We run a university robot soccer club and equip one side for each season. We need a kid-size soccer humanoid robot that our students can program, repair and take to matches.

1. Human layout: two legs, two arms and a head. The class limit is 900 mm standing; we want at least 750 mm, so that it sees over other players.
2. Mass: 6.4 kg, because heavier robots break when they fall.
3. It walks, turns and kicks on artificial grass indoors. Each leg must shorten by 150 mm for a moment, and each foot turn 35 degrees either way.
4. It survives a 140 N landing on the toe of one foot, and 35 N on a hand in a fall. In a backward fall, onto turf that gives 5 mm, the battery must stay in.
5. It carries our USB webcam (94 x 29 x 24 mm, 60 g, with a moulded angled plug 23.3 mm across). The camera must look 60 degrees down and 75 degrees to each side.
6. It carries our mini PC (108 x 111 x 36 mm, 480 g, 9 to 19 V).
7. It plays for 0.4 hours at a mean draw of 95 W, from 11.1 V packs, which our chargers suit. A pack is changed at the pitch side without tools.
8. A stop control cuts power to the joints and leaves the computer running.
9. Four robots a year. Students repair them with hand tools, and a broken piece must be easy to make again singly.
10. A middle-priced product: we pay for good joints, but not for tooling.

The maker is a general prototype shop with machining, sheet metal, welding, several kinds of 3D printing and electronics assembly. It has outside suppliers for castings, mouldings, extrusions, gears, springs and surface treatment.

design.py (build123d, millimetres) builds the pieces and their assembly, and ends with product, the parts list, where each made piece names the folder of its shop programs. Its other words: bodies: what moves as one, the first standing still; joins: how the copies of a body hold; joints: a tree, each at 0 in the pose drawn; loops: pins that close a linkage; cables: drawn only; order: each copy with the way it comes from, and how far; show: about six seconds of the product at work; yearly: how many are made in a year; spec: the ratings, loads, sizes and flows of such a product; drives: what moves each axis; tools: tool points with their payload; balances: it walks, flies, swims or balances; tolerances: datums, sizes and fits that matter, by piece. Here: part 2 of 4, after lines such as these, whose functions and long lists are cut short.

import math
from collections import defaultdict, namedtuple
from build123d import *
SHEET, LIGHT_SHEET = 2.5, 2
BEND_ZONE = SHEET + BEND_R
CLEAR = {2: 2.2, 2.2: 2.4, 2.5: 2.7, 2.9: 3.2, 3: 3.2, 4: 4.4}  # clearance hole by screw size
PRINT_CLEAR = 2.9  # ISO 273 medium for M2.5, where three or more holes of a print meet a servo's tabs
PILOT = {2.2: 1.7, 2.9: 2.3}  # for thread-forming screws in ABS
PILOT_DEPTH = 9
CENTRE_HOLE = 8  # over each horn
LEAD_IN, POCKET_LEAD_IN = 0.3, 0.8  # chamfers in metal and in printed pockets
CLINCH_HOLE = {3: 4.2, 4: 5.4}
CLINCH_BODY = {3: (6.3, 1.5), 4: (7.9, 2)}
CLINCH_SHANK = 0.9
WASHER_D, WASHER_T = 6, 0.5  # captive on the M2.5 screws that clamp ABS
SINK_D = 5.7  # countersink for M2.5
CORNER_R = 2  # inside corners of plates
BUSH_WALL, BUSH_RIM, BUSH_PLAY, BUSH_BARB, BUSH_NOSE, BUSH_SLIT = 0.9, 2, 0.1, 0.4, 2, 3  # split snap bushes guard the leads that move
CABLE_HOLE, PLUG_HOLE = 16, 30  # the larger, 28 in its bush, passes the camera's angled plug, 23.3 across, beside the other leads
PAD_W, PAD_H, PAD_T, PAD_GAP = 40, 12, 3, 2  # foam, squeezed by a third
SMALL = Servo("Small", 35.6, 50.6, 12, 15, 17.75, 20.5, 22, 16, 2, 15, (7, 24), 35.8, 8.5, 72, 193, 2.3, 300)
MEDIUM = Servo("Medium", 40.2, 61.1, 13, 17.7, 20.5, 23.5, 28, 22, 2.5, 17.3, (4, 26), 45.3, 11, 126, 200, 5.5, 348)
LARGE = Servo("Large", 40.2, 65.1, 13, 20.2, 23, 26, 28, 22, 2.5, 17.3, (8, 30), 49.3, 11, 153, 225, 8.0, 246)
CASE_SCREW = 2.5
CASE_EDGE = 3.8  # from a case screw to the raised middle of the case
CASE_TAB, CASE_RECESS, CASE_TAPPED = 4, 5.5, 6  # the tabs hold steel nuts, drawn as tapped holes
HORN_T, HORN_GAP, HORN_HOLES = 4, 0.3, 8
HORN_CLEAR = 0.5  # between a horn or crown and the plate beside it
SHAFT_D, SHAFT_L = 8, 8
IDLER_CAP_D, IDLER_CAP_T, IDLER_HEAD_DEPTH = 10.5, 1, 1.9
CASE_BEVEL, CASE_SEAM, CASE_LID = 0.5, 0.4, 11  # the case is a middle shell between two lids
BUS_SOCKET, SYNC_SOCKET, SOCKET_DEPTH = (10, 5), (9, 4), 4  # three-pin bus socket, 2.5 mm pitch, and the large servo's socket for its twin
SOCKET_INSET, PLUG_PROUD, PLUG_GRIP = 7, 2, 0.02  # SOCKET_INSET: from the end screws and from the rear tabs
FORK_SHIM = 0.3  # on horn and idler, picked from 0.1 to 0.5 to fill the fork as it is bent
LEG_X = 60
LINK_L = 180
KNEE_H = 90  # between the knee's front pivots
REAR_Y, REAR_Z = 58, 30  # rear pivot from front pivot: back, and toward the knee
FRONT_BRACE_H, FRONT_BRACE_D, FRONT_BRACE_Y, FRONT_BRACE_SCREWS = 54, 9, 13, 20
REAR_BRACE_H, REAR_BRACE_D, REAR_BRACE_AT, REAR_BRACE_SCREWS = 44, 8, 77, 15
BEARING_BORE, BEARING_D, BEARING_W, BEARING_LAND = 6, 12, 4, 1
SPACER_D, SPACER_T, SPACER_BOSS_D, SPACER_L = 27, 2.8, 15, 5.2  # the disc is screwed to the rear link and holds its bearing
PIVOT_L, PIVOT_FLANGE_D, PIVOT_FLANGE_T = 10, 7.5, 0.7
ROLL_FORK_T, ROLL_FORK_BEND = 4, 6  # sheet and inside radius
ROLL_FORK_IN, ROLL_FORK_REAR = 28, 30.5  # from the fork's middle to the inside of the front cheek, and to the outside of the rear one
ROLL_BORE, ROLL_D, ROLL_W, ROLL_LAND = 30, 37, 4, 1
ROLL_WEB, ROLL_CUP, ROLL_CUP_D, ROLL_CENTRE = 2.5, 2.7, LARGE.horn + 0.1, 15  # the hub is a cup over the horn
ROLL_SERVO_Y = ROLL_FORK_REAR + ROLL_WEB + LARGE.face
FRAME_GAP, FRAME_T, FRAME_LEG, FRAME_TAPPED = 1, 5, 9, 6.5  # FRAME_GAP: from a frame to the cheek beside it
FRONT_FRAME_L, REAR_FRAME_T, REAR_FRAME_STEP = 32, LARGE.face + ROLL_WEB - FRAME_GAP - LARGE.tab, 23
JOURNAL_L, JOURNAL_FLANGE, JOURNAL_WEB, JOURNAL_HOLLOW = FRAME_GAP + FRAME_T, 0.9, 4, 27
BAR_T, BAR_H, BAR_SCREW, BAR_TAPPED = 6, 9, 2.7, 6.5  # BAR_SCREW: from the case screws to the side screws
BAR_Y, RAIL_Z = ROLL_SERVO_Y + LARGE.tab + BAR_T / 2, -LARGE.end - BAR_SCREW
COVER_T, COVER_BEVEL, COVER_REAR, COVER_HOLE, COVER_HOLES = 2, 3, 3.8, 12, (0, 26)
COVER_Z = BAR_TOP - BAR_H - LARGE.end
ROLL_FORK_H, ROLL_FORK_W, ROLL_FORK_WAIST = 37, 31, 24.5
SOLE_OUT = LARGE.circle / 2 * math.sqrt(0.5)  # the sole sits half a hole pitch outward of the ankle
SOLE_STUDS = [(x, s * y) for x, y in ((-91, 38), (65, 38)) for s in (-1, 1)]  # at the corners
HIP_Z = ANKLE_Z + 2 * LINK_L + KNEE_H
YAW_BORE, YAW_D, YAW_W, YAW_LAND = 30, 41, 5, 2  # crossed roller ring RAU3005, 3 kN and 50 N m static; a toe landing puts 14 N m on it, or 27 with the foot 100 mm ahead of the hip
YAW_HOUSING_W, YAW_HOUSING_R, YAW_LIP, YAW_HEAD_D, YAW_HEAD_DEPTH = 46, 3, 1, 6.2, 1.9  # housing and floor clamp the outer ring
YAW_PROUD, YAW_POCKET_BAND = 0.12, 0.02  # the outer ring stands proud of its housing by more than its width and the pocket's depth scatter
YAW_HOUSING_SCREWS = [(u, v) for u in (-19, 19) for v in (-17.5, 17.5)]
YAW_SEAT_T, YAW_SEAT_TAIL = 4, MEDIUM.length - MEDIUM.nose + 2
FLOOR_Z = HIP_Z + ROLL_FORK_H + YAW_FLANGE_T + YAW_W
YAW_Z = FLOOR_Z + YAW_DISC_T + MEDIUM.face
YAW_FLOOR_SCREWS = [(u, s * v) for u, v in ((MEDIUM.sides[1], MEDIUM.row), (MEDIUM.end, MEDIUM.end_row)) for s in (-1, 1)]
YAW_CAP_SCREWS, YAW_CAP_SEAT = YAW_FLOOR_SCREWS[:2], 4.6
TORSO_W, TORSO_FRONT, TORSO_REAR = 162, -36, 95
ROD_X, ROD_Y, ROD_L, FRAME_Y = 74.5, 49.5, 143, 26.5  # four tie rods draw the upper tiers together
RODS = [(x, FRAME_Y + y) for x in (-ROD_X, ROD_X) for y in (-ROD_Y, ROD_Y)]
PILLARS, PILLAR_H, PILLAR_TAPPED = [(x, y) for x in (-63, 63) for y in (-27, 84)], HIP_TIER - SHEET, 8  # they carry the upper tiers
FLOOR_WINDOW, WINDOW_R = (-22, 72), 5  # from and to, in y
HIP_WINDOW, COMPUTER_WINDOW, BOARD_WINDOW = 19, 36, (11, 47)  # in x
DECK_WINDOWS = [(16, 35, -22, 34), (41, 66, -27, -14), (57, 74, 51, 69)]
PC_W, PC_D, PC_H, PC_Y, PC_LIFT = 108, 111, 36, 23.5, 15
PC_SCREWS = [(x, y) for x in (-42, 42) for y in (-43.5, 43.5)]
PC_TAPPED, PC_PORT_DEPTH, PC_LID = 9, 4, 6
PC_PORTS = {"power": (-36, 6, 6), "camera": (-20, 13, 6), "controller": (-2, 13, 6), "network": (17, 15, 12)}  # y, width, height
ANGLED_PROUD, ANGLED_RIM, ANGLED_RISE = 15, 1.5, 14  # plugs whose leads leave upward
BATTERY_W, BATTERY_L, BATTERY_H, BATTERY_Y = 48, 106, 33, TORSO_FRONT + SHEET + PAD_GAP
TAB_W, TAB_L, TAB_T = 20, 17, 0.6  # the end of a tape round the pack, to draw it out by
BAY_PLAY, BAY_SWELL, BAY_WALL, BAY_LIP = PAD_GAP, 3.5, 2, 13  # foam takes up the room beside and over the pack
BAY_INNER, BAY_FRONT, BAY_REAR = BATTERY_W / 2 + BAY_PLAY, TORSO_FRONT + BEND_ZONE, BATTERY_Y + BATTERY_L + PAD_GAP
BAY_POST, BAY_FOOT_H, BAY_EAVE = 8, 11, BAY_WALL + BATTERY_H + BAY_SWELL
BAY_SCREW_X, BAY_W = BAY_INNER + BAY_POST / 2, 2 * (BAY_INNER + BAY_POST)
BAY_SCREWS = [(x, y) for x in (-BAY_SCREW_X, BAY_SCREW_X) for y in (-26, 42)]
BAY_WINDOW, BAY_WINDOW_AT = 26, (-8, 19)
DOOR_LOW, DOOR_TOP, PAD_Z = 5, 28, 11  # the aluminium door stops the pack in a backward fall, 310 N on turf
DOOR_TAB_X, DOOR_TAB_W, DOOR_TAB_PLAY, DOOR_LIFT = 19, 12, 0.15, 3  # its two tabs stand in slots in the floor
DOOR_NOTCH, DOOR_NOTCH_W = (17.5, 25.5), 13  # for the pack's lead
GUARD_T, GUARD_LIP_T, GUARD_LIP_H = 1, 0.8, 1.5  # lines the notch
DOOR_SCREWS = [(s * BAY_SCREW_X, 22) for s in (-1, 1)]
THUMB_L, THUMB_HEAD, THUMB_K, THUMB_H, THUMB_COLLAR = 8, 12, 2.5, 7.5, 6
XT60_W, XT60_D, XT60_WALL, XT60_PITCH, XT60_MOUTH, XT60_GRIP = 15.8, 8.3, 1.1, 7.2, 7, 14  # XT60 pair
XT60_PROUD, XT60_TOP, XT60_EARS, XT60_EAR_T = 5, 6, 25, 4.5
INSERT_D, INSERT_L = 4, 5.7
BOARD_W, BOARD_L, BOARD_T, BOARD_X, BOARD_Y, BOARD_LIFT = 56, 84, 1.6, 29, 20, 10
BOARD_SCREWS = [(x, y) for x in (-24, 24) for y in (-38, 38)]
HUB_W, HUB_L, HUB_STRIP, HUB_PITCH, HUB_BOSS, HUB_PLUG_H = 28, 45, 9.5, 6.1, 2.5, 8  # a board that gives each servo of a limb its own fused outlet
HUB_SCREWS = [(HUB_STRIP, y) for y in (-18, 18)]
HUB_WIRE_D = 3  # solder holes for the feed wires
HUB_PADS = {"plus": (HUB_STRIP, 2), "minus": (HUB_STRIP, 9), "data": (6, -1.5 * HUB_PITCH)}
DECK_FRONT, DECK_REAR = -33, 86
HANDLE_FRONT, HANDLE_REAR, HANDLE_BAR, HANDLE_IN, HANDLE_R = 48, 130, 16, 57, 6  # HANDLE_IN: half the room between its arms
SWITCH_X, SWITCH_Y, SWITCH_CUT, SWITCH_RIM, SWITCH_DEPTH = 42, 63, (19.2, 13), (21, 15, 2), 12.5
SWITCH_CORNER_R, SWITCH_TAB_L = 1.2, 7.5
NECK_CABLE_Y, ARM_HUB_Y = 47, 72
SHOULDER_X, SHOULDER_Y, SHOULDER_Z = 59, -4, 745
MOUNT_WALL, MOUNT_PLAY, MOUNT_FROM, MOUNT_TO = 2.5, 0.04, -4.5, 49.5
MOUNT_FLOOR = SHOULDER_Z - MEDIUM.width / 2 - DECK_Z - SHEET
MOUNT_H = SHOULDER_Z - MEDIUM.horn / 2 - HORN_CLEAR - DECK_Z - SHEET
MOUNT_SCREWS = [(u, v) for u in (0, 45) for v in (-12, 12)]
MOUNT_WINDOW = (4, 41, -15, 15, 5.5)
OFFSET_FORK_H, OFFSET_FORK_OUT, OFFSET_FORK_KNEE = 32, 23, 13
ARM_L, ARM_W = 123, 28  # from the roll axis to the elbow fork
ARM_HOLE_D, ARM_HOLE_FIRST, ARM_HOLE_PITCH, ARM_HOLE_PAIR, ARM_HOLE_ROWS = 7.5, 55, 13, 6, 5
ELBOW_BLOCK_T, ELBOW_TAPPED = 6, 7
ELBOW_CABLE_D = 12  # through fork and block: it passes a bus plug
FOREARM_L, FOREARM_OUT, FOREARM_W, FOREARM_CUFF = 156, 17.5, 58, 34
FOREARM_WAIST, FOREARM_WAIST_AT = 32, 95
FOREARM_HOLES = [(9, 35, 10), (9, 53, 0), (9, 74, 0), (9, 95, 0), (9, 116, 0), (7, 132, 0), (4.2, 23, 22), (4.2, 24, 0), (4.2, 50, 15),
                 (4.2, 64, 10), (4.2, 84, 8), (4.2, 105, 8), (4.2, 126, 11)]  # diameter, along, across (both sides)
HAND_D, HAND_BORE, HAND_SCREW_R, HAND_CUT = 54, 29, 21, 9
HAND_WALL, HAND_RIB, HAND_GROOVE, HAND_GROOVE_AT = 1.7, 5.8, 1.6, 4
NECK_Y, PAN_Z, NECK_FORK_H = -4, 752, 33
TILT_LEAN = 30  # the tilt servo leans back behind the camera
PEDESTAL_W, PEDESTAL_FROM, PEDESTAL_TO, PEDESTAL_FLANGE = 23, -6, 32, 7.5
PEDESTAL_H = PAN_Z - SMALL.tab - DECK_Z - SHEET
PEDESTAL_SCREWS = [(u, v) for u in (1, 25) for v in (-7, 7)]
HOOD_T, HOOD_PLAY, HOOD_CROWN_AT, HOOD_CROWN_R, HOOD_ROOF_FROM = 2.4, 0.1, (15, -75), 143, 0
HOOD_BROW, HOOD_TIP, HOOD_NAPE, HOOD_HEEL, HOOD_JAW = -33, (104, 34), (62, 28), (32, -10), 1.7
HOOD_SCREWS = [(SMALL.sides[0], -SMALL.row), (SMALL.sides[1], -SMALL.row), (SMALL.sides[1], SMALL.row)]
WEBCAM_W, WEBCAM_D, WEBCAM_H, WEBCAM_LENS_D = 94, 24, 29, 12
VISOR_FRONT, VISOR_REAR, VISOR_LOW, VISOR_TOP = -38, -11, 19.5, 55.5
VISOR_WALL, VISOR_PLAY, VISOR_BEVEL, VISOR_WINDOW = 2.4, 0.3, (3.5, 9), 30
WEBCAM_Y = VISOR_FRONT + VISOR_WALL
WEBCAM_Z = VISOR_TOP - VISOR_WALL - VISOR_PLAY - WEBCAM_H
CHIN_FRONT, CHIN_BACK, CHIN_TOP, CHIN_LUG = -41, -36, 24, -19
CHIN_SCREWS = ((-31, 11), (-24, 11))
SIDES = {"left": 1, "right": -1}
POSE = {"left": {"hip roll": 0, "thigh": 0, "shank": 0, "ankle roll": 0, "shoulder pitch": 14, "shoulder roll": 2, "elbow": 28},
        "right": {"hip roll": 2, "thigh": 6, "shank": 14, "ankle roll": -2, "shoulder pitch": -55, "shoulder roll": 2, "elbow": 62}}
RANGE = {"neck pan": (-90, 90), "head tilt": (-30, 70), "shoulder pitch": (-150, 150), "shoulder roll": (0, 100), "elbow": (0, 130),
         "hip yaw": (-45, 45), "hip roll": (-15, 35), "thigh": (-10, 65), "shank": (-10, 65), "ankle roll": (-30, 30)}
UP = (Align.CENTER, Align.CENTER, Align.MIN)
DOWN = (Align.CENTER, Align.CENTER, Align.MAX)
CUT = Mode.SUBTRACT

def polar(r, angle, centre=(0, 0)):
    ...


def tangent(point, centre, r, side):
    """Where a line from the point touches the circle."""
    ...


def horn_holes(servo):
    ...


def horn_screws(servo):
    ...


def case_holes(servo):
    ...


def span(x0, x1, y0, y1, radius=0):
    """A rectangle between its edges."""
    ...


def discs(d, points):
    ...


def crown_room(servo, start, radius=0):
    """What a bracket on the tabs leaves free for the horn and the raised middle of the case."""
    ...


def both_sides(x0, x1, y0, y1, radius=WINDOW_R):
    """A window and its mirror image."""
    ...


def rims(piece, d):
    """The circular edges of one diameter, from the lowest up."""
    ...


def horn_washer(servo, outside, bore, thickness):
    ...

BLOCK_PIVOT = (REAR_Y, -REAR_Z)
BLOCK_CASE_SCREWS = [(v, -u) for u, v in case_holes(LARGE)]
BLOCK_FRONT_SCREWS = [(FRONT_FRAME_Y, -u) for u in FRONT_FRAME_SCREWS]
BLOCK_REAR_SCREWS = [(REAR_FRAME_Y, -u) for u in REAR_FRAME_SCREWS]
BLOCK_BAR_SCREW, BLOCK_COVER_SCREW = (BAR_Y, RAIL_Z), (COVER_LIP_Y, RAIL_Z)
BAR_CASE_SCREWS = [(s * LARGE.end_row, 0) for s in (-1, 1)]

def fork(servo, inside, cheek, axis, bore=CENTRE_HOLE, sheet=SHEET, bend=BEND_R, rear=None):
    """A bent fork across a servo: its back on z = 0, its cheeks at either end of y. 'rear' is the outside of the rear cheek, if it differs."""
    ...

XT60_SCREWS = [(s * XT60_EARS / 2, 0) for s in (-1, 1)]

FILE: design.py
def make_top_deck():
    with BuildPart() as deck:
        with BuildSketch():
            add(span(-TORSO_W / 2, TORSO_W / 2, DECK_FRONT, DECK_REAR, 2 * CORNER_R))
            add(discs(CLEAR[4], RODS), mode=CUT)
            add(discs(CLEAR[3], [(s * SHOULDER_X + v, SHOULDER_Y + u) for s in (-1, 1) for u, v in MOUNT_SCREWS]), mode=CUT)
            add(discs(CLEAR[2.9], [(v, NECK_Y + u) for u, v in PEDESTAL_SCREWS]), mode=CUT)
            add(discs(PLUG_HOLE, [(0, NECK_CABLE_Y)]), mode=CUT)
            add(discs(CLINCH_HOLE[3], [(y, ARM_HUB_Y - x) for x, y in HUB_SCREWS]), mode=CUT)
            with Locations(*[Location((s * SHOULDER_X, SHOULDER_Y), 90) for s in (-1, 1)]):
                add(span(*MOUNT_WINDOW), mode=CUT)
            with Locations((-SWITCH_X, SWITCH_Y), (SWITCH_X, SWITCH_Y)):
                RectangleRounded(*SWITCH_CUT, SWITCH_CORNER_R, mode=CUT)
            for window in DECK_WINDOWS:
                add(both_sides(*window), mode=CUT)
        extrude(amount=SHEET)
    return deck.part


def make_carrying_handle():
    """Lies on the deck under the rear locknuts. Its bar is behind the torso, below the head's swing."""
    with BuildPart() as handle:
        with BuildSketch() as outline:
            add(span(-TORSO_W / 2, TORSO_W / 2, HANDLE_FRONT, HANDLE_REAR))
            add(span(-HANDLE_IN, HANDLE_IN, 0, HANDLE_REAR - HANDLE_BAR), mode=CUT)
            fillet(outline.vertices(), HANDLE_R)
            add(discs(CLEAR[4], [(x, y) for x, y in RODS if y > FRAME_Y]), mode=CUT)
        extrude(amount=SHEET)
    return handle.part


def make_battery_bay():
    """An open trough with lips over the pack. Its rear posts take the door's screws and the legs' hub boards."""
    outer, post, middle = BAY_INNER + BAY_WALL, BAY_W / 2, PILLAR_H / 2
    top, boss, (low, high) = BAY_EAVE + BAY_WALL, BAY_POST / 2, (middle + y for _, y in HUB_SCREWS)
    with BuildPart() as bay:
        with BuildSketch(Plane.XZ.offset(-BAY_FRONT)):
            Polygon((0, 0), (outer, 0), (outer, top), (BAY_INNER - BAY_LIP, top), (BAY_INNER - BAY_LIP, BAY_EAVE), (BAY_INNER, BAY_EAVE),
                    (BAY_INNER, BAY_WALL), (0, BAY_WALL), align=None)
            mirror(about=Plane.YZ)
        extrude(amount=BAY_FRONT - BAY_REAR)
        with BuildSketch(Plane.XZ.offset(-BAY_REAR)):
            Polygon((BAY_INNER, 0), (post + HUB_BOSS, 0), (post + HUB_BOSS, low + boss), (post, low + boss), (post, high - boss - HUB_BOSS),
                    (post + HUB_BOSS, high - boss), (post + HUB_BOSS, high + boss), (BAY_INNER, high + boss), align=None)
            mirror(about=Plane.YZ)
        extrude(amount=BAY_POST)
        with Locations(*BAY_SCREWS):
            Box(BAY_POST, BAY_POST, BAY_FOOT_H, align=UP)
        with BuildSketch(Plane.YZ):  # air windows in the walls
            with Locations(*[(y, top / 2) for y in BAY_WINDOW_AT]):
                RegularPolygon(BAY_WINDOW / 2, 4)
        extrude(amount=outer, both=True, mode=CUT)
        with BuildSketch():
            add(span(-HIP_WINDOW, HIP_WINDOW, FLOOR_WINDOW[0], BAY_REAR - BAY_POST, WINDOW_R))
            add(discs(PILOT[2.9], BAY_SCREWS))
        extrude(amount=PILOT_DEPTH, mode=CUT)
        with BuildSketch(Plane.XZ.offset(-BAY_REAR)):
            add(discs(INSERT_D, DOOR_SCREWS))
        extrude(amount=BAY_POST, mode=CUT)
        for side in (-1, 1):
            with BuildSketch(Plane.YZ.offset(side * (post + HUB_BOSS))):
                add(discs(PILOT[2.9], [(BAY_REAR - boss, low), (BAY_REAR - boss, high)]))
            extrude(amount=-side * PILOT_DEPTH, mode=CUT)
    return bay.part


def door_notch(width):
    """A U round the pack's lead, open at the door's top."""
    with BuildSketch() as sketch:
        add(discs(width, [DOOR_NOTCH]))
        add(span(DOOR_NOTCH[0] - width / 2, DOOR_NOTCH[0] + width / 2, DOOR_NOTCH[1], DOOR_TOP))
        add(span(0, BAY_W, 0, DOOR_TOP), mode=Mode.INTERSECT)
    return sketch.sketch


def make_battery_door():
    """y up from the floor. The pack's lead passes the notch, and its pull tab the arch between the tabs."""
    with BuildPart() as door:
        with BuildSketch() as outline:
            add(span(-BAY_W / 2, BAY_W / 2, 0, DOOR_TOP, CORNER_R))
            add(both_sides(DOOR_TAB_X - DOOR_TAB_W / 2, DOOR_TAB_X + DOOR_TAB_W / 2, -SHEET, DOOR_LOW, 0))
            chamfer(outline.vertices().group_by(Axis.Y)[0], POCKET_LEAD_IN)
            add(span(DOOR_TAB_W / 2 - DOOR_TAB_X, DOOR_TAB_X - DOOR_TAB_W / 2, -DOOR_LOW, DOOR_LOW, CORNER_R), mode=CUT)
            add(door_notch(DOOR_NOTCH_W), mode=CUT)
            add(discs(CLEAR[3], DOOR_SCREWS), mode=CUT)
        extrude(amount=SHEET)
    return door.part


def make_hub_board():
    with BuildPart() as board:
        with BuildSketch():
            Rectangle(HUB_W, HUB_L)
            add(discs(CLEAR[3], HUB_SCREWS), mode=CUT)
            add(discs(HUB_WIRE_D, [HUB_PADS["plus"], HUB_PADS["minus"]]), mode=CUT)
        extrude(amount=BOARD_T)
    return board.part


def make_controller_board():
    with BuildPart() as board:
        with BuildSketch():
            Rectangle(BOARD_W, BOARD_L)
            add(discs(CLEAR[3], BOARD_SCREWS), mode=CUT)
        extrude(amount=BOARD_T)
    return board.part


def make_power_board():
    """The same blank as the controller board."""
    with BuildPart() as board:
        add(make_controller_board())
    return board.part


# ---------------------------------------------------------------- arms

def make_shoulder_mount():
    """x along the servo, y along its axis."""
    outer = MEDIUM.tab + MOUNT_WALL
    with BuildPart() as mount:
        with BuildSketch(Plane.YZ.offset(MOUNT_FROM)) as section:
            add(span(-outer, outer, 0, MOUNT_H))
            add(span(-MEDIUM.tab - MOUNT_PLAY, MEDIUM.tab + MOUNT_PLAY, MOUNT_FLOOR, MOUNT_H), mode=CUT)
            chamfer(section.vertices().group_by(Axis.Y)[-1].sort_by(Axis.X)[1:3], LEAD_IN)
        extrude(amount=MOUNT_TO - MOUNT_FROM)
        with BuildSketch():
            add(discs(3, MOUNT_SCREWS))  # tapped M3
            add(span(*MOUNT_WINDOW))
        extrude(amount=MOUNT_FLOOR, mode=CUT)
        with BuildSketch(Plane.XZ):
            add(discs(CLEAR[CASE_SCREW], [(u, MOUNT_FLOOR + MEDIUM.width / 2 - MEDIUM.row) for u in MEDIUM.sides]))
        extrude(amount=outer, both=True, mode=CUT)
    return mount.part


def make_offset_fork():
    r, axis = MEDIUM.horn / 2, (OFFSET_FORK_OUT, OFFSET_FORK_H)
    back, front = (-r, OFFSET_FORK_KNEE), (r, BEND_ZONE + 1)
    over, under = tangent(back, axis, r, -1), tangent(front, axis, r, 1)
    with BuildSketch() as cheek:
        with BuildLine():
            Polyline(over, back, (-r, 0), (r, 0), front, under)
            ThreePointArc(under, polar(r, 45, axis), over)
        make_face()
    return fork(MEDIUM, MEDIUM.face + FORK_SHIM, cheek.sketch, axis, ELBOW_CABLE_D)


def make_arm_shim():
    return horn_washer(MEDIUM, MEDIUM.horn, CENTRE_HOLE, FORK_SHIM)


ARM_SCREWS = [(u, s * MEDIUM.end_row) for u in (MEDIUM.end, ARM_L - ELBOW_BLOCK_T / 2) for s in (-1, 1)]


def make_upper_arm_plate():
    """x from the shoulder's roll axis toward the elbow."""
    with BuildPart() as plate:
        with BuildSketch():
            add(span(MEDIUM.end - CASE_EDGE + HORN_CLEAR, ARM_L, -ARM_W / 2, ARM_W / 2, CORNER_R))
            add(discs(CLEAR[CASE_SCREW], ARM_SCREWS), mode=CUT)
            for row in range(ARM_HOLE_ROWS):  # single holes and pairs by turns
                with Locations((ARM_HOLE_FIRST + row * ARM_HOLE_PITCH, 0)), GridLocations(0, 2 * ARM_HOLE_PAIR, 1, 1 + row % 2):
                    Circle(ARM_HOLE_D / 2, mode=CUT)
        extrude(amount=LIGHT_SHEET)
    return plate.part


def make_elbow_block():
    with BuildPart() as block:
        with BuildSketch():
            Rectangle(2 * MEDIUM.tab, ARM_W)
            Circle(ELBOW_CABLE_D / 2, mode=CUT)
            add(discs(MEDIUM.screw, horn_screws(MEDIUM)), mode=CUT)  # tapped M2.5
        extrude(amount=ELBOW_BLOCK_T)
        for side in (-1, 1):
            with BuildSketch(Plane.YZ.offset(side * MEDIUM.tab)):
                add(discs(CASE_SCREW, [(s * MEDIUM.end_row, ELBOW_BLOCK_T / 2) for s in (-1, 1)]))  # tapped M2.5
            extrude(amount=-side * ELBOW_TAPPED, mode=CUT)
    return block.part


FOREARM_SCREWS = [(MEDIUM.row, u - FOREARM_OUT) for u in MEDIUM.sides]
HAND_SCREWS = [polar(HAND_SCREW_R, angle) for angle in (-90, 0, 90)]


def make_forearm_plate():
    """x from the elbow toward the hand, y rearward from the forearm's middle."""
    top, half, ring = MEDIUM.horn / 2 + HORN_CLEAR, FOREARM_W / 2, (FOREARM_L, 0)
    wrist = polar(HAND_D / 2, 108, ring)
    with BuildPart() as plate:
        with BuildSketch() as outline:
            with BuildLine():
                Polyline((FOREARM_CUFF, half), (top, half), (top, -half), (FOREARM_CUFF, -half))
                for s in (-1, 1):
                    ThreePointArc((FOREARM_CUFF, s * half), (FOREARM_WAIST_AT, s * FOREARM_WAIST / 2), (wrist[0], s * wrist[1]))
                ThreePointArc(wrist, polar(HAND_D / 2, 0, ring), (wrist[0], -wrist[1]))
            make_face()
            fillet(outline.vertices().group_by(Axis.X)[1], FOREARM_CUFF)
            fillet(outline.vertices().group_by(Axis.X)[0], 2 * CORNER_R)
            add(discs(CLEAR[CASE_SCREW], FOREARM_SCREWS), mode=CUT)
            for d, x, y in FOREARM_HOLES:
                add(discs(d, {(x, y), (x, -y)}), mode=CUT)
            with Locations(ring):
                Circle(HAND_BORE / 2, mode=CUT)
                with PolarLocations(HAND_SCREW_R, 5, -90, 180, endpoint=True):
                    Circle(CLEAR[2.9] / 2, mode=CUT)
        extrude(amount=LIGHT_SHEET)
    return plate.part


def make_hand_ring():
    """Hollow between its screws; a groove sets off a rib at each end."""
    with BuildSketch() as hollows:
        Circle(HAND_D / 2 - HAND_WALL)
        Circle(HAND_BORE / 2 + HAND_WALL, mode=CUT)
        add(span(-HAND_D, 0, -HAND_D, HAND_D), mode=CUT)
        Rectangle(HAND_RIB, HAND_D, mode=CUT)
        Rectangle(HAND_D, HAND_RIB, mode=CUT)
        fillet(hollows.vertices(), 1)
    with BuildPart() as ring:
        with BuildSketch(Plane.XY.offset(-MEDIUM.tab)):
            Circle(HAND_D / 2)
            Circle(HAND_BORE / 2, mode=CUT)
            add(span(-HAND_D, -HAND_CUT, -HAND_D, HAND_D), mode=CUT)
            add(hollows.sketch, mode=CUT)
            add(discs(HAND_GROOVE, [(-HAND_GROOVE_AT, s * math.sqrt((HAND_D / 2) ** 2 - HAND_GROOVE_AT ** 2)) for s in (-1, 1)]), mode=CUT)
            add(discs(PILOT[2.9], HAND_SCREWS), mode=CUT)
        extrude(amount=2 * MEDIUM.tab)
    return ring.part


# ---------------------------------------------------------------- head

def make_neck_pedestal():
    """x along the pan servo."""
    room = SMALL.row - CASE_EDGE + HORN_CLEAR
    with BuildPart() as pedestal:
        with BuildSketch(Plane.YZ.offset(PEDESTAL_FROM)):
            add(span(-PEDESTAL_W / 2, PEDESTAL_W / 2, 0, PEDESTAL_H))
            add(span(-SMALL.width / 2 - 1, SMALL.width / 2 + 1, PEDESTAL_H - PEDESTAL_FLANGE, PEDESTAL_H))
            add(span(-room, room, PEDESTAL_H - SMALL.crown + SMALL.tab - HORN_CLEAR, PEDESTAL_H), mode=CUT)
        extrude(amount=PEDESTAL_TO - PEDESTAL_FROM)
        with BuildSketch(Plane.XY.offset(PEDESTAL_H)):
            add(discs(PRINT_CLEAR, case_holes(SMALL)[:4]))
        extrude(amount=-PEDESTAL_FLANGE, mode=CUT)
        with BuildSketch():
            add(discs(PILOT[2.9], PEDESTAL_SCREWS))
        extrude(amount=PILOT_DEPTH, mode=CUT)
    return pedestal.part


def make_neck_fork():
    r = SMALL.horn / 2
    with BuildSketch() as cheek:
        add(span(-r, r, 0, NECK_FORK_H))
        add(discs(2 * r, [(0, NECK_FORK_H)]))
    return fork(SMALL, SMALL.face + FORK_SHIM, cheek.sketch, (0, NECK_FORK_H))


def make_neck_shim():
    return horn_washer(SMALL, SMALL.horn, CENTRE_HOLE, FORK_SHIM)


def make_hood():
    """Two cheeks on the tilt servo's tabs, joined by the curved roof."""
    outer, above = SMALL.tab + HOOD_T, VISOR_TOP + HOOD_CROWN_R
    with BuildSketch() as cheek:
        with BuildLine():
            Polyline(HOOD_TIP, (HOOD_TIP[0], above), (CHIN_BACK, above), (CHIN_BACK, HOOD_JAW), (0, HOOD_JAW), (0, HOOD_HEEL[1]), HOOD_HEEL)
            ThreePointArc(HOOD_HEEL, HOOD_NAPE, HOOD_TIP)
        make_face()
        add(discs(2 * HOOD_CROWN_R, [HOOD_CROWN_AT]), mode=Mode.INTERSECT)
        add(span(CHIN_BACK, WEBCAM_Y + WEBCAM_D + PAD_GAP, VISOR_LOW - VISOR_PLAY, VISOR_TOP + VISOR_PLAY), mode=CUT)
        add(span(CHIN_BACK, HOOD_BROW, VISOR_TOP, above), mode=CUT)
        with Locations(Rot(0, 0, 90 - TILT_LEAN)):
            add(crown_room(SMALL, -SMALL.width), mode=CUT)
            add(discs(PRINT_CLEAR, HOOD_SCREWS), mode=CUT)
        add(discs(CLEAR[2.2], CHIN_SCREWS), mode=CUT)
    with BuildPart() as hood:
        with BuildSketch(Plane.YZ):
            add(cheek.sketch)
        extrude(amount=outer, both=True)
        with BuildSketch(Plane.YZ):
            add(discs(2 * (HOOD_CROWN_R - HOOD_T), [HOOD_CROWN_AT]))
            add(span(CHIN_BACK, HOOD_ROOF_FROM, 0, above))
        extrude(amount=SMALL.tab + HOOD_PLAY, both=True, mode=CUT)
    return hood.part


def bevelled(y0, y1, z0, z1, bevel):
    """Side view of the camera or its housing, with the lower front edge bevelled."""
    with BuildSketch() as sketch:
        Polygon((y0, z1), (y0, z0 + bevel[1]), (y0 + bevel[0], z0), (y1, z0), (y1, z1), align=None)
    return sketch.sketch


WEBCAM_BEVEL = (2.5, 6)


def make_camera_housing():
    inner = WEBCAM_W / 2 + VISOR_PLAY
    with BuildPart() as housing:
        with BuildSketch(Plane.YZ):
            add(bevelled(VISOR_FRONT, VISOR_REAR, VISOR_LOW, VISOR_TOP, VISOR_BEVEL))
        extrude(amount=inner + VISOR_WALL, both=True)
        with BuildSketch(Plane.YZ):  # chin
            add(span(CHIN_FRONT, CHIN_BACK, HOOD_JAW, CHIN_TOP))
        extrude(amount=SMALL.tab + HOOD_T, both=True)
        with BuildSketch(Plane.YZ):  # lug between the hood's cheeks
            add(span(CHIN_BACK, CHIN_LUG, HOOD_JAW, CHIN_TOP))
            add(discs(PILOT[2.2], CHIN_SCREWS), mode=CUT)
        extrude(amount=SMALL.tab, both=True)
        chamfer(housing.edges().filter_by(Axis.Z).filter_by_position(Axis.Y, CHIN_LUG - 0.1, CHIN_LUG + 0.1), POCKET_LEAD_IN)
        with BuildSketch(Plane.YZ):
            add(bevelled(WEBCAM_Y, VISOR_REAR, WEBCAM_Z, VISOR_TOP - VISOR_WALL, WEBCAM_BEVEL))
        extrude(amount=inner, both=True, mode=CUT)
        with BuildSketch(Plane.YZ):  # window for the lens
            add(span(CHIN_FRONT, WEBCAM_Y + WEBCAM_BEVEL[0], CHIN_TOP, VISOR_TOP - VISOR_WALL))
        extrude(amount=VISOR_WINDOW / 2, both=True, mode=CUT)
        for side in (-1, 1):  # sunk end panels
            with BuildSketch(Plane.YZ.offset(side * (inner + VISOR_WALL))):
                add(span(VISOR_FRONT + 2 * VISOR_WALL, VISOR_REAR - 2 * VISOR_WALL, CHIN_TOP, VISOR_TOP - 2 * VISOR_WALL))
            extrude(amount=-side, mode=CUT)
    return housing.part


# ---------------------------------------------------------------- bought units

def socket_place(servo, side):
    """The mouth of one of the two bus sockets, or with side 0 of the socket in the tail, z outward."""
    if side == 0:
        return Plane((servo.length - servo.nose, 0, 0), x_dir=(0, 1, 0), z_dir=(1, 0, 0))
    return Plane((servo.end - SOCKET_INSET, side * (servo.width / 2 - CASE_RECESS), SOCKET_INSET - servo.tab), x_dir=(1, 0, 0), z_dir=(0, side, 0))


def plug_section(socket):
    with BuildSketch() as sketch:
        Rectangle(*socket)
        chamfer(sketch.vertices().group_by(Axis.Y)[0], 1)  # keyed
    return sketch.sketch


def seam(section):
    """A narrow band along the outline of a section."""
    with BuildSketch() as band:
        add(section)
        offset(amount=-CASE_SEAM, kind=Kind.INTERSECTION, mode=CUT)
    return band.sketch


def make_servo_case(servo):
    half, tail, seat = servo.width / 2, servo.length - servo.nose, servo.face - HORN_T - HORN_GAP
    with BuildPart() as case:
        with BuildSketch() as outline:
            add(span(-servo.nose, tail, -half, half))
            chamfer(outline.vertices().group_by(Axis.X)[0], 5)
            chamfer(outline.vertices().group_by(Axis.X)[-1], 3)
        extrude(amount=servo.tab, both=True)
        chamfer(case.edges().filter_by(Axis.Z, reverse=True), CASE_BEVEL)
        with BuildSketch() as recesses:  # between the mounting tabs
            for side in (-1, 1):
                add(span(-5, tail, side * (half - CASE_RECESS), side * half))
        extrude(amount=servo.tab - CASE_TAB, both=True, mode=CUT)
        for side in (-1, 1):
            extrude(Pos(0, 0, side * (servo.tab - CASE_LID)) * seam(outline.sketch - recesses.sketch), amount=CASE_SEAM / 2, both=True, mode=CUT)
        with BuildSketch():  # raised middle, over motor and gears
            add(span(0, servo.end - CASE_EDGE, CASE_EDGE - servo.row, servo.row - CASE_EDGE, 3))
            Circle(servo.horn / 2 + HORN_CLEAR, mode=CUT)
        extrude(amount=servo.crown, both=True)
        Cylinder(servo.horn / 2 - 2, 2 * seat)
        with Locations((0, 0, seat)):
            Cylinder(SHAFT_D / 2 + 0.03, SHAFT_L, align=DOWN, mode=CUT)
        with Locations((0, 0, -seat)):
            Cylinder(3 / 2, CASE_TAPPED, align=UP, mode=CUT)  # M3 for the idler
        for side in (-1, 1):
            with BuildSketch(Plane.XY.offset(side * servo.tab)):
                add(discs(CASE_SCREW, case_holes(servo)))
            extrude(amount=-side * CASE_TAPPED, mode=CUT)
        for side in (-1, 0, 1) if servo is LARGE else (-1, 1):
            with BuildSketch(socket_place(servo, side)):
                add(plug_section(BUS_SOCKET if side else SYNC_SOCKET))
            extrude(amount=-SOCKET_DEPTH, mode=CUT)
    return case.part


def horn_disc(servo):
    with BuildPart() as disc:
        with BuildSketch(Plane.XY.offset(servo.face)):
            Circle(servo.horn / 2)
            add(discs(servo.screw, horn_holes(servo)), mode=CUT)
        extrude(amount=-HORN_T)
        chamfer(rims(disc, servo.horn)[-1], CASE_BEVEL)
    return disc.part


def make_servo_horn(servo):
    with BuildPart() as horn:
        add(horn_disc(servo))
        with Locations((0, 0, servo.face - HORN_T)):
            Cylinder(SHAFT_D / 2, SHAFT_L, align=DOWN)
        with BuildSketch(Plane.XY.offset(servo.face)):  # the sunk head of the horn's own screw
            Circle(3.2)
            Circle(2.7, mode=CUT)
            RegularPolygon(1, 6, major_radius=False)
        extrude(amount=-1.5, mode=CUT)
    return horn.part


def make_idler_wheel(servo):
    with BuildPart() as wheel:
        add(horn_disc(servo))
        with Locations((0, 0, servo.face)):
            CounterBoreHole(SHAFT_D / 2 + 0.03, IDLER_CAP_D / 2 + 0.1, IDLER_CAP_T + 0.25, HORN_T)
    return wheel.part


def make_idler_hub(servo):
    with BuildPart() as hub:
        with Locations((0, 0, servo.face - 0.2)):
            Cylinder(SHAFT_D / 2, HORN_T + HORN_GAP - 0.2, align=DOWN)
            Cylinder(IDLER_CAP_D / 2, IDLER_CAP_T, align=DOWN)
            CounterBoreHole(CLEAR[3] / 2, 3.1, IDLER_HEAD_DEPTH - 0.2, HORN_T + HORN_GAP)
    return hub.part


def make_servo_plug(socket):
    with BuildPart() as plug:
        with BuildSketch(Plane.XY.offset(-SOCKET_DEPTH)):
            add(plug_section([size + PLUG_GRIP for size in socket]))
        extrude(amount=SOCKET_DEPTH + PLUG_PROUD)
    return plug.part


def ring(outside, bore, height, z=0):
    with BuildPart() as piece:
        with BuildSketch(Plane.XY.offset(z)):
            Circle(outside / 2)
            Circle(bore / 2, mode=CUT)
        extrude(amount=height)
    return piece.part


def make_outer_ring(bore, outside, width, land):
    with BuildPart() as outer:
        add(ring(outside, bore + 2 * land + 0.1, width - 0.4, 0.2))  # balls or rollers, and shields
        add(ring(outside, outside - 2 * land, width))
    return outer.part


def make_inner_ring(bore, outside, width, land):
    return ring(bore + 2 * land, bore, width)


PIVOT_BEARING = (BEARING_BORE, BEARING_D, BEARING_W, BEARING_LAND)
ROLL_BEARING = (ROLL_BORE, ROLL_D, ROLL_W, ROLL_LAND)
YAW_BEARING = (YAW_BORE, YAW_D, YAW_W, YAW_LAND)


def make_pivot_screw():
    with BuildPart() as screw:
        add(Pos(0, 0, PIVOT_FLANGE_T) * make_screw("ISO7380", 3, PIVOT_L + PIVOT_FLANGE_T))
        Cylinder(PIVOT_FLANGE_D / 2, PIVOT_FLANGE_T, align=UP)
    return screw.part


def make_cable_bush(hole, grip):
    """Squeezed shut at its slit, the barb passes the hole."""
    body, reach = hole / 2 - BUSH_PLAY, grip + BUSH_PLAY
    bore, rim = body - BUSH_WALL, hole / 2 + BUSH_RIM
    with BuildPart() as bush:
        with BuildSketch(Plane.XZ):
            Polygon((bore, BUSH_WALL), (bore, -reach - BUSH_NOSE), (body - BUSH_BARB, -reach - BUSH_NOSE), (hole / 2 + BUSH_BARB, -reach), (body, -reach),
                    (body, 0), (rim, 0), (rim, BUSH_WALL), align=None)
        revolve()
        with BuildSketch():
            add(span(0, rim, -BUSH_SLIT / 2, BUSH_SLIT / 2))
        extrude(amount=reach + BUSH_NOSE, both=True, mode=CUT)
    return bush.part


def make_edge_guard():
    """A soft channel, drawn as it lies in the door's notch."""
    with BuildPart() as guard:
        with BuildSketch(Plane.XY.offset(-GUARD_LIP_T)):
            add(door_notch(DOOR_NOTCH_W + 2 * GUARD_LIP_H))
            add(door_notch(DOOR_NOTCH_W - 2 * GUARD_T), mode=CUT)
        extrude(amount=SHEET + 2 * GUARD_LIP_T)
        with BuildSketch():
            add(door_notch(DOOR_NOTCH_W + 4 * GUARD_LIP_H))
            add(door_notch(DOOR_NOTCH_W), mode=CUT)
        extrude(amount=SHEET, mode=CUT)
    return guard.part


def make_foam_pad(thickness):
    """Drawn at its free thickness."""
    with BuildPart() as pad:
        Box(PAD_W, PAD_H, thickness, align=UP)
    return pad.part


def make_computer():
    with BuildPart() as case:
        with BuildSketch() as outline:
            RectangleRounded(PC_W, PC_D, 6)
        extrude(amount=PC_H)
        extrude(Pos(0, 0, PC_H - PC_LID) * seam(outline.sketch), amount=CASE_SEAM, mode=CUT)
        with BuildSketch():
            add(discs(3, PC_SCREWS))
        extrude(amount=PC_TAPPED, mode=CUT)
        with BuildSketch(Plane.YZ.offset(PC_W / 2)):
            for y, w, h in PC_PORTS.values():
                with Locations((y, PC_H / 2)):
                    Rectangle(w, h)
        extrude(amount=-PC_PORT_DEPTH, mode=CUT)
        with BuildSketch(Plane.XZ.offset(-PC_D / 2)):  # air outlets
            with Locations((0, PC_H / 2)), GridLocations(14, 0, 6, 1):
                Rectangle(10, 8)
        extrude(amount=3, mode=CUT)
    return case.part

def make_angled_plug(port):
    """z out of the computer's side, y up."""
    _, w, h = PC_PORTS[port]
    with BuildPart() as plug:
        Box(w + PLUG_GRIP, h + PLUG_GRIP, PC_PORT_DEPTH, align=DOWN)
        with BuildSketch():
            add(span(-w / 2 - ANGLED_RIM, w / 2 + ANGLED_RIM, -h / 2 - ANGLED_RIM, ANGLED_RISE, ANGLED_RIM))
        extrude(amount=ANGLED_PROUD)
    return plug.part


def xt60_section(wall=0):
    with BuildSketch() as sketch:
        Rectangle(XT60_W - 2 * wall, XT60_D - 2 * wall)
        chamfer(sketch.vertices().group_by(Axis.X)[0], 2)  # keyed
    return sketch.sketch


def make_battery_socket():
    """Its ears lie on z = 0 and hold nuts, drawn as tapped holes; its mouth looks down through the tray."""
    with BuildPart() as socket:
        with BuildSketch():
            SlotCenterToCenter(XT60_EARS, XT60_D)
            add(discs(2.5, XT60_SCREWS), mode=CUT)
        extrude(amount=XT60_EAR_T)
        with BuildSketch(Plane.XY.offset(-LIGHT_SHEET - XT60_PROUD)):
            add(xt60_section())
        extrude(amount=LIGHT_SHEET + XT60_PROUD + XT60_TOP)
        with BuildSketch(Plane.XY.offset(-LIGHT_SHEET - XT60_PROUD)):
            add(xt60_section(XT60_WALL))
        extrude(amount=XT60_MOUTH, mode=CUT)
    return socket.part


def make_battery_plug():
    with BuildPart() as plug:
        extrude(xt60_section(XT60_WALL - PLUG_GRIP / 2), amount=XT60_MOUTH)
        extrude(xt60_section(), amount=-XT60_GRIP)
    return plug.part


def make_battery():
    with BuildPart() as pack:
        with BuildSketch(Plane.XZ):
            add(span(-BATTERY_W / 2, BATTERY_W / 2, 0, BATTERY_H, 3))
        extrude(amount=-BATTERY_L)
        with Locations((0, BATTERY_L + TAB_L / 2)):
            Box(TAB_W, TAB_L, TAB_T, align=UP)
    return pack.part


def make_webcam():
    with BuildPart() as webcam:
        with BuildSketch(Plane.YZ):
            add(bevelled(0, WEBCAM_D, 0, WEBCAM_H, WEBCAM_BEVEL))
        extrude(amount=WEBCAM_W / 2, both=True)
        with Locations(Location((0, 0, WEBCAM_H / 2 + 2), (90, 0, 0))):
            CounterSinkHole(WEBCAM_LENS_D / 4, WEBCAM_LENS_D / 2, 4, counter_sink_angle=110)
    return webcam.part


def make_switch():
    """Snap-in rocker switch for a cut-out of 19.2 x 13, drawn switched on."""
    length, width, rim = SWITCH_RIM
    end = SWITCH_CUT[0] / 2 - 0.1
    with BuildPart() as switch:
        Box(length, width, rim, align=UP)
        with BuildSketch():
            RectangleRounded(2 * end, SWITCH_CUT[1] - 0.3, SWITCH_CORNER_R)
        extrude(amount=-SWITCH_DEPTH)
        with BuildSketch(Plane.XZ):  # rocker
            Polygon((-8, rim), (8, rim), (8, rim + 3), (0, rim + 0.6), (-8, rim + 0.4), align=None)
        extrude(amount=5, both=True)
        with BuildSketch(Plane.XZ):  # snap wedges
            Polygon((end, -SHEET), (end, -8), (end + 0.7, -SHEET), align=None)
            mirror(about=Plane.YZ)
        extrude(amount=3, both=True)
        with Locations((0, 0, -SWITCH_DEPTH), (7, 0, -SWITCH_DEPTH)):
            Box(0.8, 4.8, SWITCH_TAB_L, align=DOWN)
    return switch.part


# ---------------------------------------------------------------- standard parts
# Machine screws that clamp metal and have no locknut are set with medium threadlocker, the tie rods with a strong one.
# No liquid locker comes near ABS, which it cracks: thumb screws and tapping screws go in dry, and the machine screws that clamp ABS have a dry
# nylon patch and a captive washer. These are tightened to 0.1 N m over the patch's drag: 200 N on 21.7 mm2 or more, 9 MPa, a quarter of the print's strength.

HEADS = {("ISO4762", 2): (3.8, 2, 1.5), ("ISO4762", 2.5): (4.5, 2.5, 2), ("ISO4762", 3): (5.5, 3, 2.5), ("ISO7380", 3): (5.7, 1.65, 2),
         ("ISO7380", 2.5): (4.7, 1.5, 1.5), ("ISO10642", 2.5): (5.6, 1.55, 1.5), ("TAPPING", 2.2): (4.2, 1.8, 1.6), ("TAPPING", 2.9): (5.5, 2.4, 2.2)}  # diameter, height, drive
SCREWS = {"Screw M2x6": ("ISO4762", 2, 6), "Screw M2.5x5": ("ISO4762", 2.5, 5), "Screw M2.5x6": ("ISO4762", 2.5, 6), "Screw M2.5x8": ("ISO4762", 2.5, 8),
          "Screw M2.5x10": ("ISO4762", 2.5, 10), "Screw M2.5x12": ("ISO4762", 2.5, 12), "Screw M2.5x16": ("ISO4762", 2.5, 16),
          "Screw M3x8": ("ISO4762", 3, 8), "Screw M3x25": ("ISO4762", 3, 25), "Button screw M3x6": ("ISO7380", 3, 6),
          "Button screw M3x8": ("ISO7380", 3, 8), "Button screw M3x10": ("ISO7380", 3, 10), "Countersunk screw M2.5x8": ("ISO10642", 2.5, 8),
          "Countersunk screw M2.5x10": ("ISO10642", 2.5, 10), "Tapping screw 2.2": ("TAPPING", 2.2, 9.5), "Tapping screw 2.9": ("TAPPING", 2.9, 9.5)}
WASHER_SCREWS = {f"Washer screw M2.5x{length}": ("ISO7380", 2.5, length) for length in (6, 8, 12)}


def make_screw(standard, d, length):
    head, height, drive = HEADS[standard, d]
    top = 0 if standard == "ISO10642" else height
    with BuildPart() as screw:
        Cylinder(d / 2, length, align=DOWN)
        if standard == "ISO4762":
            Cylinder(head / 2, height, align=UP)
        elif standard == "ISO10642":
            Cone(d / 2, head / 2, height, align=DOWN)
        else:
            Cone(head / 2, 0.3 * head, height, align=UP)
        with BuildSketch(Plane.XY.offset(top)):
            if standard == "TAPPING":
                Rectangle(drive, drive / 4)
                Rectangle(drive / 4, drive)
            else:
                RegularPolygon(drive / 2, 6, major_radius=False)
        extrude(amount=-0.55 * height, mode=CUT)
    return screw.part


def make_washer_screw(standard, d, length):
    """The washer bears on z = 0, and the length counts from the head."""
    with BuildPart() as screw:
        add(Pos(0, 0, WASHER_T) * make_screw(standard, d, length))
        Cylinder(WASHER_D / 2, WASHER_T, align=UP)
    return screw.part


def make_thumb_screw():
    with BuildPart() as screw:
        Cylinder(3 / 2, THUMB_L, align=DOWN)
        Cylinder(THUMB_COLLAR / 2, THUMB_H, align=UP)
        with Locations((0, 0, THUMB_H)):
            Cylinder(THUMB_HEAD / 2, THUMB_K, align=DOWN)  # knurled
    return screw.part


def make_locknut(d, flats, height, collar):
    with BuildPart() as nut:
        with BuildSketch():
            RegularPolygon(flats / 2, 6, major_radius=False)
        extrude(amount=height)
        Cylinder(0.47 * flats, height + collar, align=UP)
        Cylinder(d / 2, height + collar, align=UP, mode=CUT)
    return nut.part


def make_clinch_nut(d):
    with BuildPart() as nut:
        add(ring(CLINCH_BODY[d][0], d, CLINCH_BODY[d][1]))
        add(ring(CLINCH_HOLE[d], d, CLINCH_SHANK, -CLINCH_SHANK))
    return nut.part


def make_tie_rod():
    with BuildPart() as rod:
        Cylinder(4 / 2, ROD_L, align=DOWN)
    return rod.part


# ---------------------------------------------------------------- where each copy sits, and in which order it is fitted

X, Y, Z = Vector(1, 0, 0), Vector(0, 1, 0), Vector(0, 0, 1)
places, bodies = defaultdict(list), defaultdict(list, torso=[])
order, joins, joints, loops, drives, tools, cables, plugs = [], [], [], [], [], [], [], {}


def at(origin, z=Z, x=None):
    """A place by its origin, its z axis and its x axis."""
    return Plane(origin, x_dir=x or (Y if abs(Vector(z).X) > 0.9 else X), z_dir=z).location


def point(frame, *xyz):
    return [round(v, 4) for v in (frame * Pos(*xyz)).position]


def way(frame, direction=Z):
    return [round(v, 6) for v in (frame * Pos(Vector(direction))).position - frame.position]


def put(piece, body, place):
    places[piece].append(place)
    bodies[body].append(name := f"{piece}-{len(places[piece])}")
    return name


def step(steps, names, direction, travel):
    steps.append({"put": list(names), "from": direction, "travel": travel} if steps else {"put": list(names)})


def fit(steps, piece, body, *spots, along=Z, travel=30):
    """Copies of one piece that go in together, from the side that 'along' names in their own coordinates."""
    names = [put(piece, body, spot) for spot in spots]
    step(steps, names, way(spots[0], along), travel)
    return names


def fasten(steps, screw, body, face, points):
    """Screws whose heads bear on the plane z = 0 of 'face'."""
    return fit(steps, screw, body, *[face * Pos(x, y) for x, y in points], travel=(SCREWS | WASHER_SCREWS)[screw][2] + 4)


def sink(steps, screw, body, face, points):
    """Countersunk screws, whose heads end just under the plane z = 0 of 'face'."""
    return fasten(steps, screw, body, face * Pos(0, 0, (HEADS["ISO10642", 2.5][0] - SINK_D) / 2), points)


def group(steps, name, aside, direction, travel):
    """What was built aside goes in as one."""
    first = not any("put" in s for s in steps)
    order.append({"group": name, "steps": aside})
    steps.append({"put": ["@" + name]} if first else {"put": ["@" + name], "from": direction, "travel": travel})


FLIP = Rot(180, 0, 0)


def servo_unit(name, servo, place, fixed, moving, turned, sockets, idler=True):
    """Steps that ready one servo: 'turned' is its horn's place. Also returns its case and horn."""
    steps, pair = [], [put(f"{servo.name} servo", fixed, place), put(f"{servo.name} horn", moving, turned)]
    step(steps, pair, None, 0)
    if idler:
        back = place * FLIP
        step(steps, [put(f"{servo.name} idler hub", fixed, back), put(f"{servo.name} idler", moving, turned * FLIP)], way(back), 15)
        fasten(steps, "Button screw M3x6", fixed, back * Pos(0, 0, servo.face - IDLER_HEAD_DEPTH), [(0, 0)])
    for side in sockets:
        plugs[name, side] = (fixed, spot := place * socket_place(servo, side).location)
        joins.append([*fit(steps, "Bus plug" if side else "Sync plug", fixed, spot, travel=15), pair[0], "press"])  # held by its friction ramp
    return steps, pair


def bolt_horn(steps, servo, body, turned, thickness, ends=(1, -1)):
    for end in ends:
        face = turned * (FLIP if end < 0 else Pos()) * Pos(0, 0, servo.face + thickness)
        fasten(steps, "Screw M2x6" if servo is SMALL else "Screw M2.5x6", body, face, horn_screws(servo))


def close_fork(steps, servo, body, turned):
    """A shim slides in at the horn and at the idler, then both cheeks are screwed on."""
    fit(steps, "Neck shim" if servo is SMALL else "Arm shim", body, *[turned * end * Pos(0, 0, servo.face) for end in (Pos(), FLIP)], along=X, travel=60)
    bolt_horn(steps, servo, body, turned, FORK_SHIM + SHEET)


def bearing(steps, kind, place, housing, housed, shaft_body, along=Z):
    """Presses a bearing into the copy 'housing' of the body 'housed'. Returns its inner ring."""
    rings = [put(f"{kind} outer ring", housed, place), put(f"{kind} inner ring", shaft_body, place)]
    step(steps, rings, way(place, along), 15)
    joins.append([rings[0], housing, "press"])
    return rings[1]


def hinge(name, on, moves, frame, axis):
    joints.append({"name": name, "type": "hinge", "on": on, "moves": moves, "at": point(frame, 0, 0, 0), "axis": way(frame, axis)})


def axis_joint(side, kind, on, moves, frame, axis, servo, *pairs):
    """A hinge that one servo drives, or two in step. The servos' maker allows a fifth of the stall torque for good."""
    name, drawn, peak = f"{side} {kind}".strip(), POSE.get(side, {}).get(kind, 0), len(pairs) * servo.stall
    hinge(name, on, moves, frame, axis)
    joints[-1]["range"] = [limit - drawn for limit in RANGE[kind]]
    if kind == "hip roll":
        other, = set(SIDES) - {side}
        joints[-1]["after"] = {f"{other} {kind}": -RANGE[kind][0] - POSE[other][kind]}
    # Thigh and shank: "by" names the servo in the knee, and the ratings are those of it and its twin at the link's other end together
    drives.append({"joint": name, "by": pairs[0], "rated": round(peak / 5, 2), "peak": peak, "speed": servo.speed})


def side_plate(steps, name, piece, body, frame, s, pivots):
    """A knee or block plate on the side s of 'frame', with a clinch nut behind each pivot."""
    aside = []
    plate, = fit(aside, piece, body, frame * at((s * (LARGE.tab + SHEET / 2) - SHEET / 2, 0, 0), X, Y))
    for nut in fit(aside, "Clinch nut M3", body, *[frame * at((s * LARGE.tab, y, z), -s * X) for y, z in pivots], travel=10):
        joins.append([nut, plate, "press"])
    group(steps, name, aside, way(frame, s * X), 40)


def side_face(frame, s, x):
    """The plane at x on the side s, facing outward, and how points (y, z) read on it."""
    return frame * at((s * x, 0, 0), s * X, Y), lambda points: [(y, s * z) for y, z in points]


HANGING = at((0, 0, 0), -Y, -Z)  # a roll servo: horn forward, tail down


def roll_drive(steps, name, frame, fork_body, fork_frame, outer):
    """The roll servo and both bearings, in a fork that is already there. The rear frame centres itself on hub and bearing before it is tightened."""
    place, turned = frame * Pos(0, ROLL_SERVO_Y, 0) * HANGING, fork_frame * Pos(0, ROLL_SERVO_Y, 0) * HANGING
    aside, pair = servo_unit(f"{name} roll", LARGE, place, name, fork_body, turned, (-outer,), idler=False)
    bar = place * at((LARGE.end, 0, -LARGE.tab), -Z, Y)
    fit(aside, "Tail bar", name, bar, travel=15)
    fasten(aside, "Screw M2.5x10", name, bar * Pos(0, 0, BAR_T), BAR_CASE_SCREWS)
    rear, tabs = [], place * Pos(0, 0, LARGE.tab)
    housing, = fit(rear, "Rear frame", name, tabs)
    inner = bearing(rear, "Roll", tabs * Pos(0, 0, REAR_FRAME_T - ROLL_W), housing, name, fork_body)
    group(aside, f"{name} rear bearing", rear, way(place), 20)
    joins.append([*fit(aside, "Roll hub", fork_body, turned * Pos(0, 0, LARGE.face + ROLL_WEB) * FLIP, along=-Z, travel=15), inner, "glue"])
    fasten(aside, "Screw M2.5x10", name, tabs * Pos(0, 0, FRAME_T), case_holes(LARGE)[2:])
    group(steps, f"{name} roll servo", aside, way(frame, Y), 70)
    fasten(steps, "Screw M2.5x10", fork_body, turned * Pos(0, 0, LARGE.face + ROLL_WEB + ROLL_FORK_T), horn_screws(LARGE))

    front, cheek = [], at((0, -ROLL_FORK_IN, 0), Y, -Z)
    housing, = fit(front, "Front frame", name, frame * cheek * Pos(0, 0, FRAME_GAP))
    inner = bearing(front, "Roll", frame * cheek * Pos(0, 0, JOURNAL_L - ROLL_W), housing, name, fork_body)
    joins.append([*fit(front, "Roll journal", fork_body, fork_frame * cheek, travel=15), inner, "press"])
    group(steps, f"{name} front bearing", front, way(frame, -Z), 70)
    fasten(steps, "Screw M2.5x8", fork_body, fork_frame * cheek * Pos(0, 0, -ROLL_FORK_T) * FLIP, horn_screws(LARGE))
    return pair


def build_block(steps, side, end, frame, fork_body, fork_frame, link):
    """A hip or ankle block. 'frame' has z away from the knee; 'link' is the place of the pitch servo's horn. Returns the roll and the pitch servo."""
    name, (part, up) = f"{side} {end}", ENDS[end]
    outer, cover = SIDES[side] * up, frame * Pos(0, 0, COVER_Z)
    roll = roll_drive(steps, name, frame, fork_body, fork_frame, outer)
    aside, pitch = servo_unit(f"{name} pitch", LARGE, frame * at((0, 0, 0), outer * X, -Z), name, f"{side} front {part}", link, (-outer, 0))
    for s in (-outer, outer):
        side_plate(steps, f"{name} plate {s}", "Block plate", name, frame, s, [BLOCK_PIVOT])
        face, read = side_face(frame, s, LARGE.tab + SHEET)
        fasten(steps, "Screw M2.5x8", name, face, read(BLOCK_REAR_SCREWS + BLOCK_FRONT_SCREWS))
        fasten(steps, "Button screw M3x8", name, face, read([BLOCK_BAR_SCREW]))
        if s != outer:
            group(steps, f"{name} pitch servo", aside, way(frame, outer * X), 70)
            fit(steps, "Block cover", name, cover, along=-Z, travel=20)
            fasten(steps, "Washer screw M2.5x8", name, cover * Pos(0, BAR_Y, -COVER_T) * FLIP, [(0, 0)])
        fasten(steps, "Screw M2.5x6", name, face, read(BLOCK_CASE_SCREWS))
        fasten(steps, "Tapping screw 2.2", name, face, read([BLOCK_COVER_SCREW]))
    return roll, pitch


def leg_link(steps, name, piece, body, frame, s, pivots):
    """One link: 'frame' has x along it and z across the leg. 'pivots' names the body behind the bearing at each x; a front link has none."""
    aside, outward = [], {x: frame * Pos(x, 0) * (FLIP if s < 0 else Pos()) for x in (0, LINK_L)}
    fit(aside, piece, body, frame * Pos(0, 0, s * (LARGE.face + SHEET / 2) - SHEET / 2))
    for x, other in pivots.items():
        fit(steps, "Pivot sleeve", other, outward[x] * Pos(0, 0, LARGE.tab + SHEET), travel=15)
        disc, seat = [], outward[x] * Pos(0, 0, LARGE.face - SPACER_T)
        spacer, = fit(disc, "Pivot spacer", body, seat)
        bearing(disc, "Pivot", seat, spacer, body, other, along=-Z)
        group(aside, f"{name} bearing {x}", disc, way(seat, -Z), 15)
        fasten(aside, "Screw M2.5x5", body, outward[x] * Pos(0, 0, LARGE.face + SHEET), horn_screws(LARGE))
    group(steps, name, aside, way(frame, s * Z), 30)
    for x, place in outward.items():
        if x in pivots:
            fit(steps, "Pivot screw", pivots[x], place * Pos(0, 0, LARGE.face - SPACER_T + BEARING_W), travel=18)
        else:
            bolt_horn(steps, LARGE, body, place, SHEET, ends=(1,))


def link_pair(steps, name, frame, pivots):
    """A left and a right link with their brace. 'frame' lies at the knee, x along the links and y forward."""
    kind, x, y, pitch = ("Rear", REAR_BRACE_AT, 0, REAR_BRACE_SCREWS) if pivots else ("Front", LINK_L / 2, FRONT_BRACE_Y, FRONT_BRACE_SCREWS)
    for s in (-1, 1):
        leg_link(steps, f"{name} link {s}", f"{kind} link", name, frame, s, pivots)
        if s < 0:
            fit(steps, f"{kind} brace", name, frame * at((x, y, 0), Y, X), along=Z if kind == "Front" else -Z, travel=40)
        fasten(steps, "Tapping screw 2.9", name, frame * at((x, y, s * (LARGE.face + SHEET)), s * Z), [(-pitch, 0), (pitch, 0)])


def leg_frames(side):
    s, pose = SIDES[side], POSE[side]
    yaw = Pos(s * LEG_X, 0, HIP_Z)
    hip = yaw * Rot(0, -s * pose["hip roll"], 0)
    knee = hip * Rot(-pose["thigh"], 0, 0) * Pos(0, 0, -LINK_L) * Rot(pose["thigh"], 0, 0) * Pos(0, 0, -KNEE_H / 2)
    ankle = knee * Pos(0, 0, -KNEE_H / 2) * Rot(pose["shank"], 0, 0) * Pos(0, 0, -LINK_L) * Rot(-pose["shank"], 0, 0)
    return yaw, hip, knee, ankle, ankle * Rot(0, -s * pose["ankle roll"], 0)


OVER = Rot(0, 180, 0)  # the ankle is a hip turned over
ENDS = {"hip": ("thigh", 1), "ankle": ("shank", -1)}


def link_frames(side, end):
    """At the knee: the front links, the rear links, and the horn on the outer front link."""
    (part, up), knee = ENDS[end], leg_frames(side)[2]
    swing = Rot(-up * POSE[side][part], 0, 0) * at((0, 0, 0), up * X, up * Z)
    front = knee * Pos(0, 0, up * KNEE_H / 2) * swing
    return front, knee * Pos(0, REAR_Y, up * (KNEE_H / 2 - REAR_Z)) * swing, front * (Pos() if SIDES[side] * up > 0 else FLIP)


def build_foot(side, steps, foot):
    s, body, under = SIDES[side], f"{side} foot", foot * Pos(0, 0, -ROLL_FORK_H - SHEET)
    sole = under * at((s * SOLE_OUT, 0, 0), Z, Y)
    fit(steps, "Sole", body, sole)
    fit(steps, "Stud", body, *[sole * Pos(x, y) * FLIP for x, y in SOLE_STUDS], travel=15)
    sink(steps, "Countersunk screw M2.5x8", body, sole * Pos(0, 0, SHEET), SOLE_STUDS)
    fit(steps, "Roll fork", body, under * Pos(0, 0, SHEET))
    sink(steps, "Countersunk screw M2.5x10", body, under * FLIP, horn_screws(LARGE))
    fit(steps, "Locknut M2.5", body, *[under * Pos(x, y, SHEET + ROLL_FORK_T) for x, y in horn_screws(LARGE)], travel=10)


def build_yaw_drive(side, steps):
    """The bearing is screwed home under the floor first; it takes the leg's weight and moment, and the horn only turns it.

    The servo is then lowered with its horn into the disc's cup, and two of its screws are started, loose. Returns the servo."""
    s, body, aside = SIDES[side], f"{side} hip fork", []
    floor, place = at((s * LEG_X, 0, FLOOR_Z), Z, Y), at((s * LEG_X, 0, YAW_Z), -Z, Y)
    fit(steps, "Yaw seat", "torso", floor * Pos(0, 0, SHEET), travel=50)
    housing, = fit(aside, "Yaw housing", "torso", floor * Pos(0, 0, -YAW_PROUD))
    inner = bearing(aside, "Yaw", floor * Pos(0, 0, -YAW_W), housing, "torso", body)
    joins.append([*fit(aside, "Yaw hub", body, leg_frames(side)[0] * Pos(0, 0, ROLL_FORK_H), along=-Z, travel=15), inner, "press"])
    fit(aside, "Yaw disc", body, floor, travel=10)
    group(steps, f"{side} yaw bearing", aside, [0, 0, -1], 20)
    fasten(steps, "Button screw M3x10", "torso", floor * FLIP * Pos(0, 0, YAW_W + YAW_LIP - YAW_HEAD_DEPTH), YAW_HOUSING_SCREWS)

    fit(steps, "Yaw shim", "torso", floor * Pos(0, 0, SHEET + YAW_SEAT_T), travel=50)
    aside, pair = servo_unit(f"{side} hip yaw", MEDIUM, place, "torso", body, place, (s,), idler=False)
    back = place * FLIP * Pos(0, 0, MEDIUM.tab)
    fit(aside, "Yaw cap", "torso", back, travel=15)
    fasten(aside, "Washer screw M2.5x8", "torso", back * Pos(0, 0, YAW_CAP_SEAT), YAW_CAP_SCREWS)
    group(steps, f"{side} yaw servo", aside, [0, 0, 1], 60)
    fasten(steps, "Screw M2.5x12", "torso", floor * FLIP, YAW_FLOOR_SCREWS[:2])
    return pair


def hang_hip_fork(side, steps):
    """The horn's screws draw fork, hub, disc and horn together. The servo's four screws are tightened last, where the bearing has put it."""
    body, back = f"{side} hip fork", leg_frames(side)[0] * Pos(0, 0, ROLL_FORK_H) * OVER
    fit(steps, "Roll fork", body, back)
    fasten(steps, "Screw M2.5x16", body, back * Pos(0, 0, ROLL_FORK_T), horn_screws(MEDIUM))
    fasten(steps, "Screw M2.5x12", "torso", at((SIDES[side] * LEG_X, 0, FLOOR_Z), -Z, Y), YAW_FLOOR_SCREWS[2:])
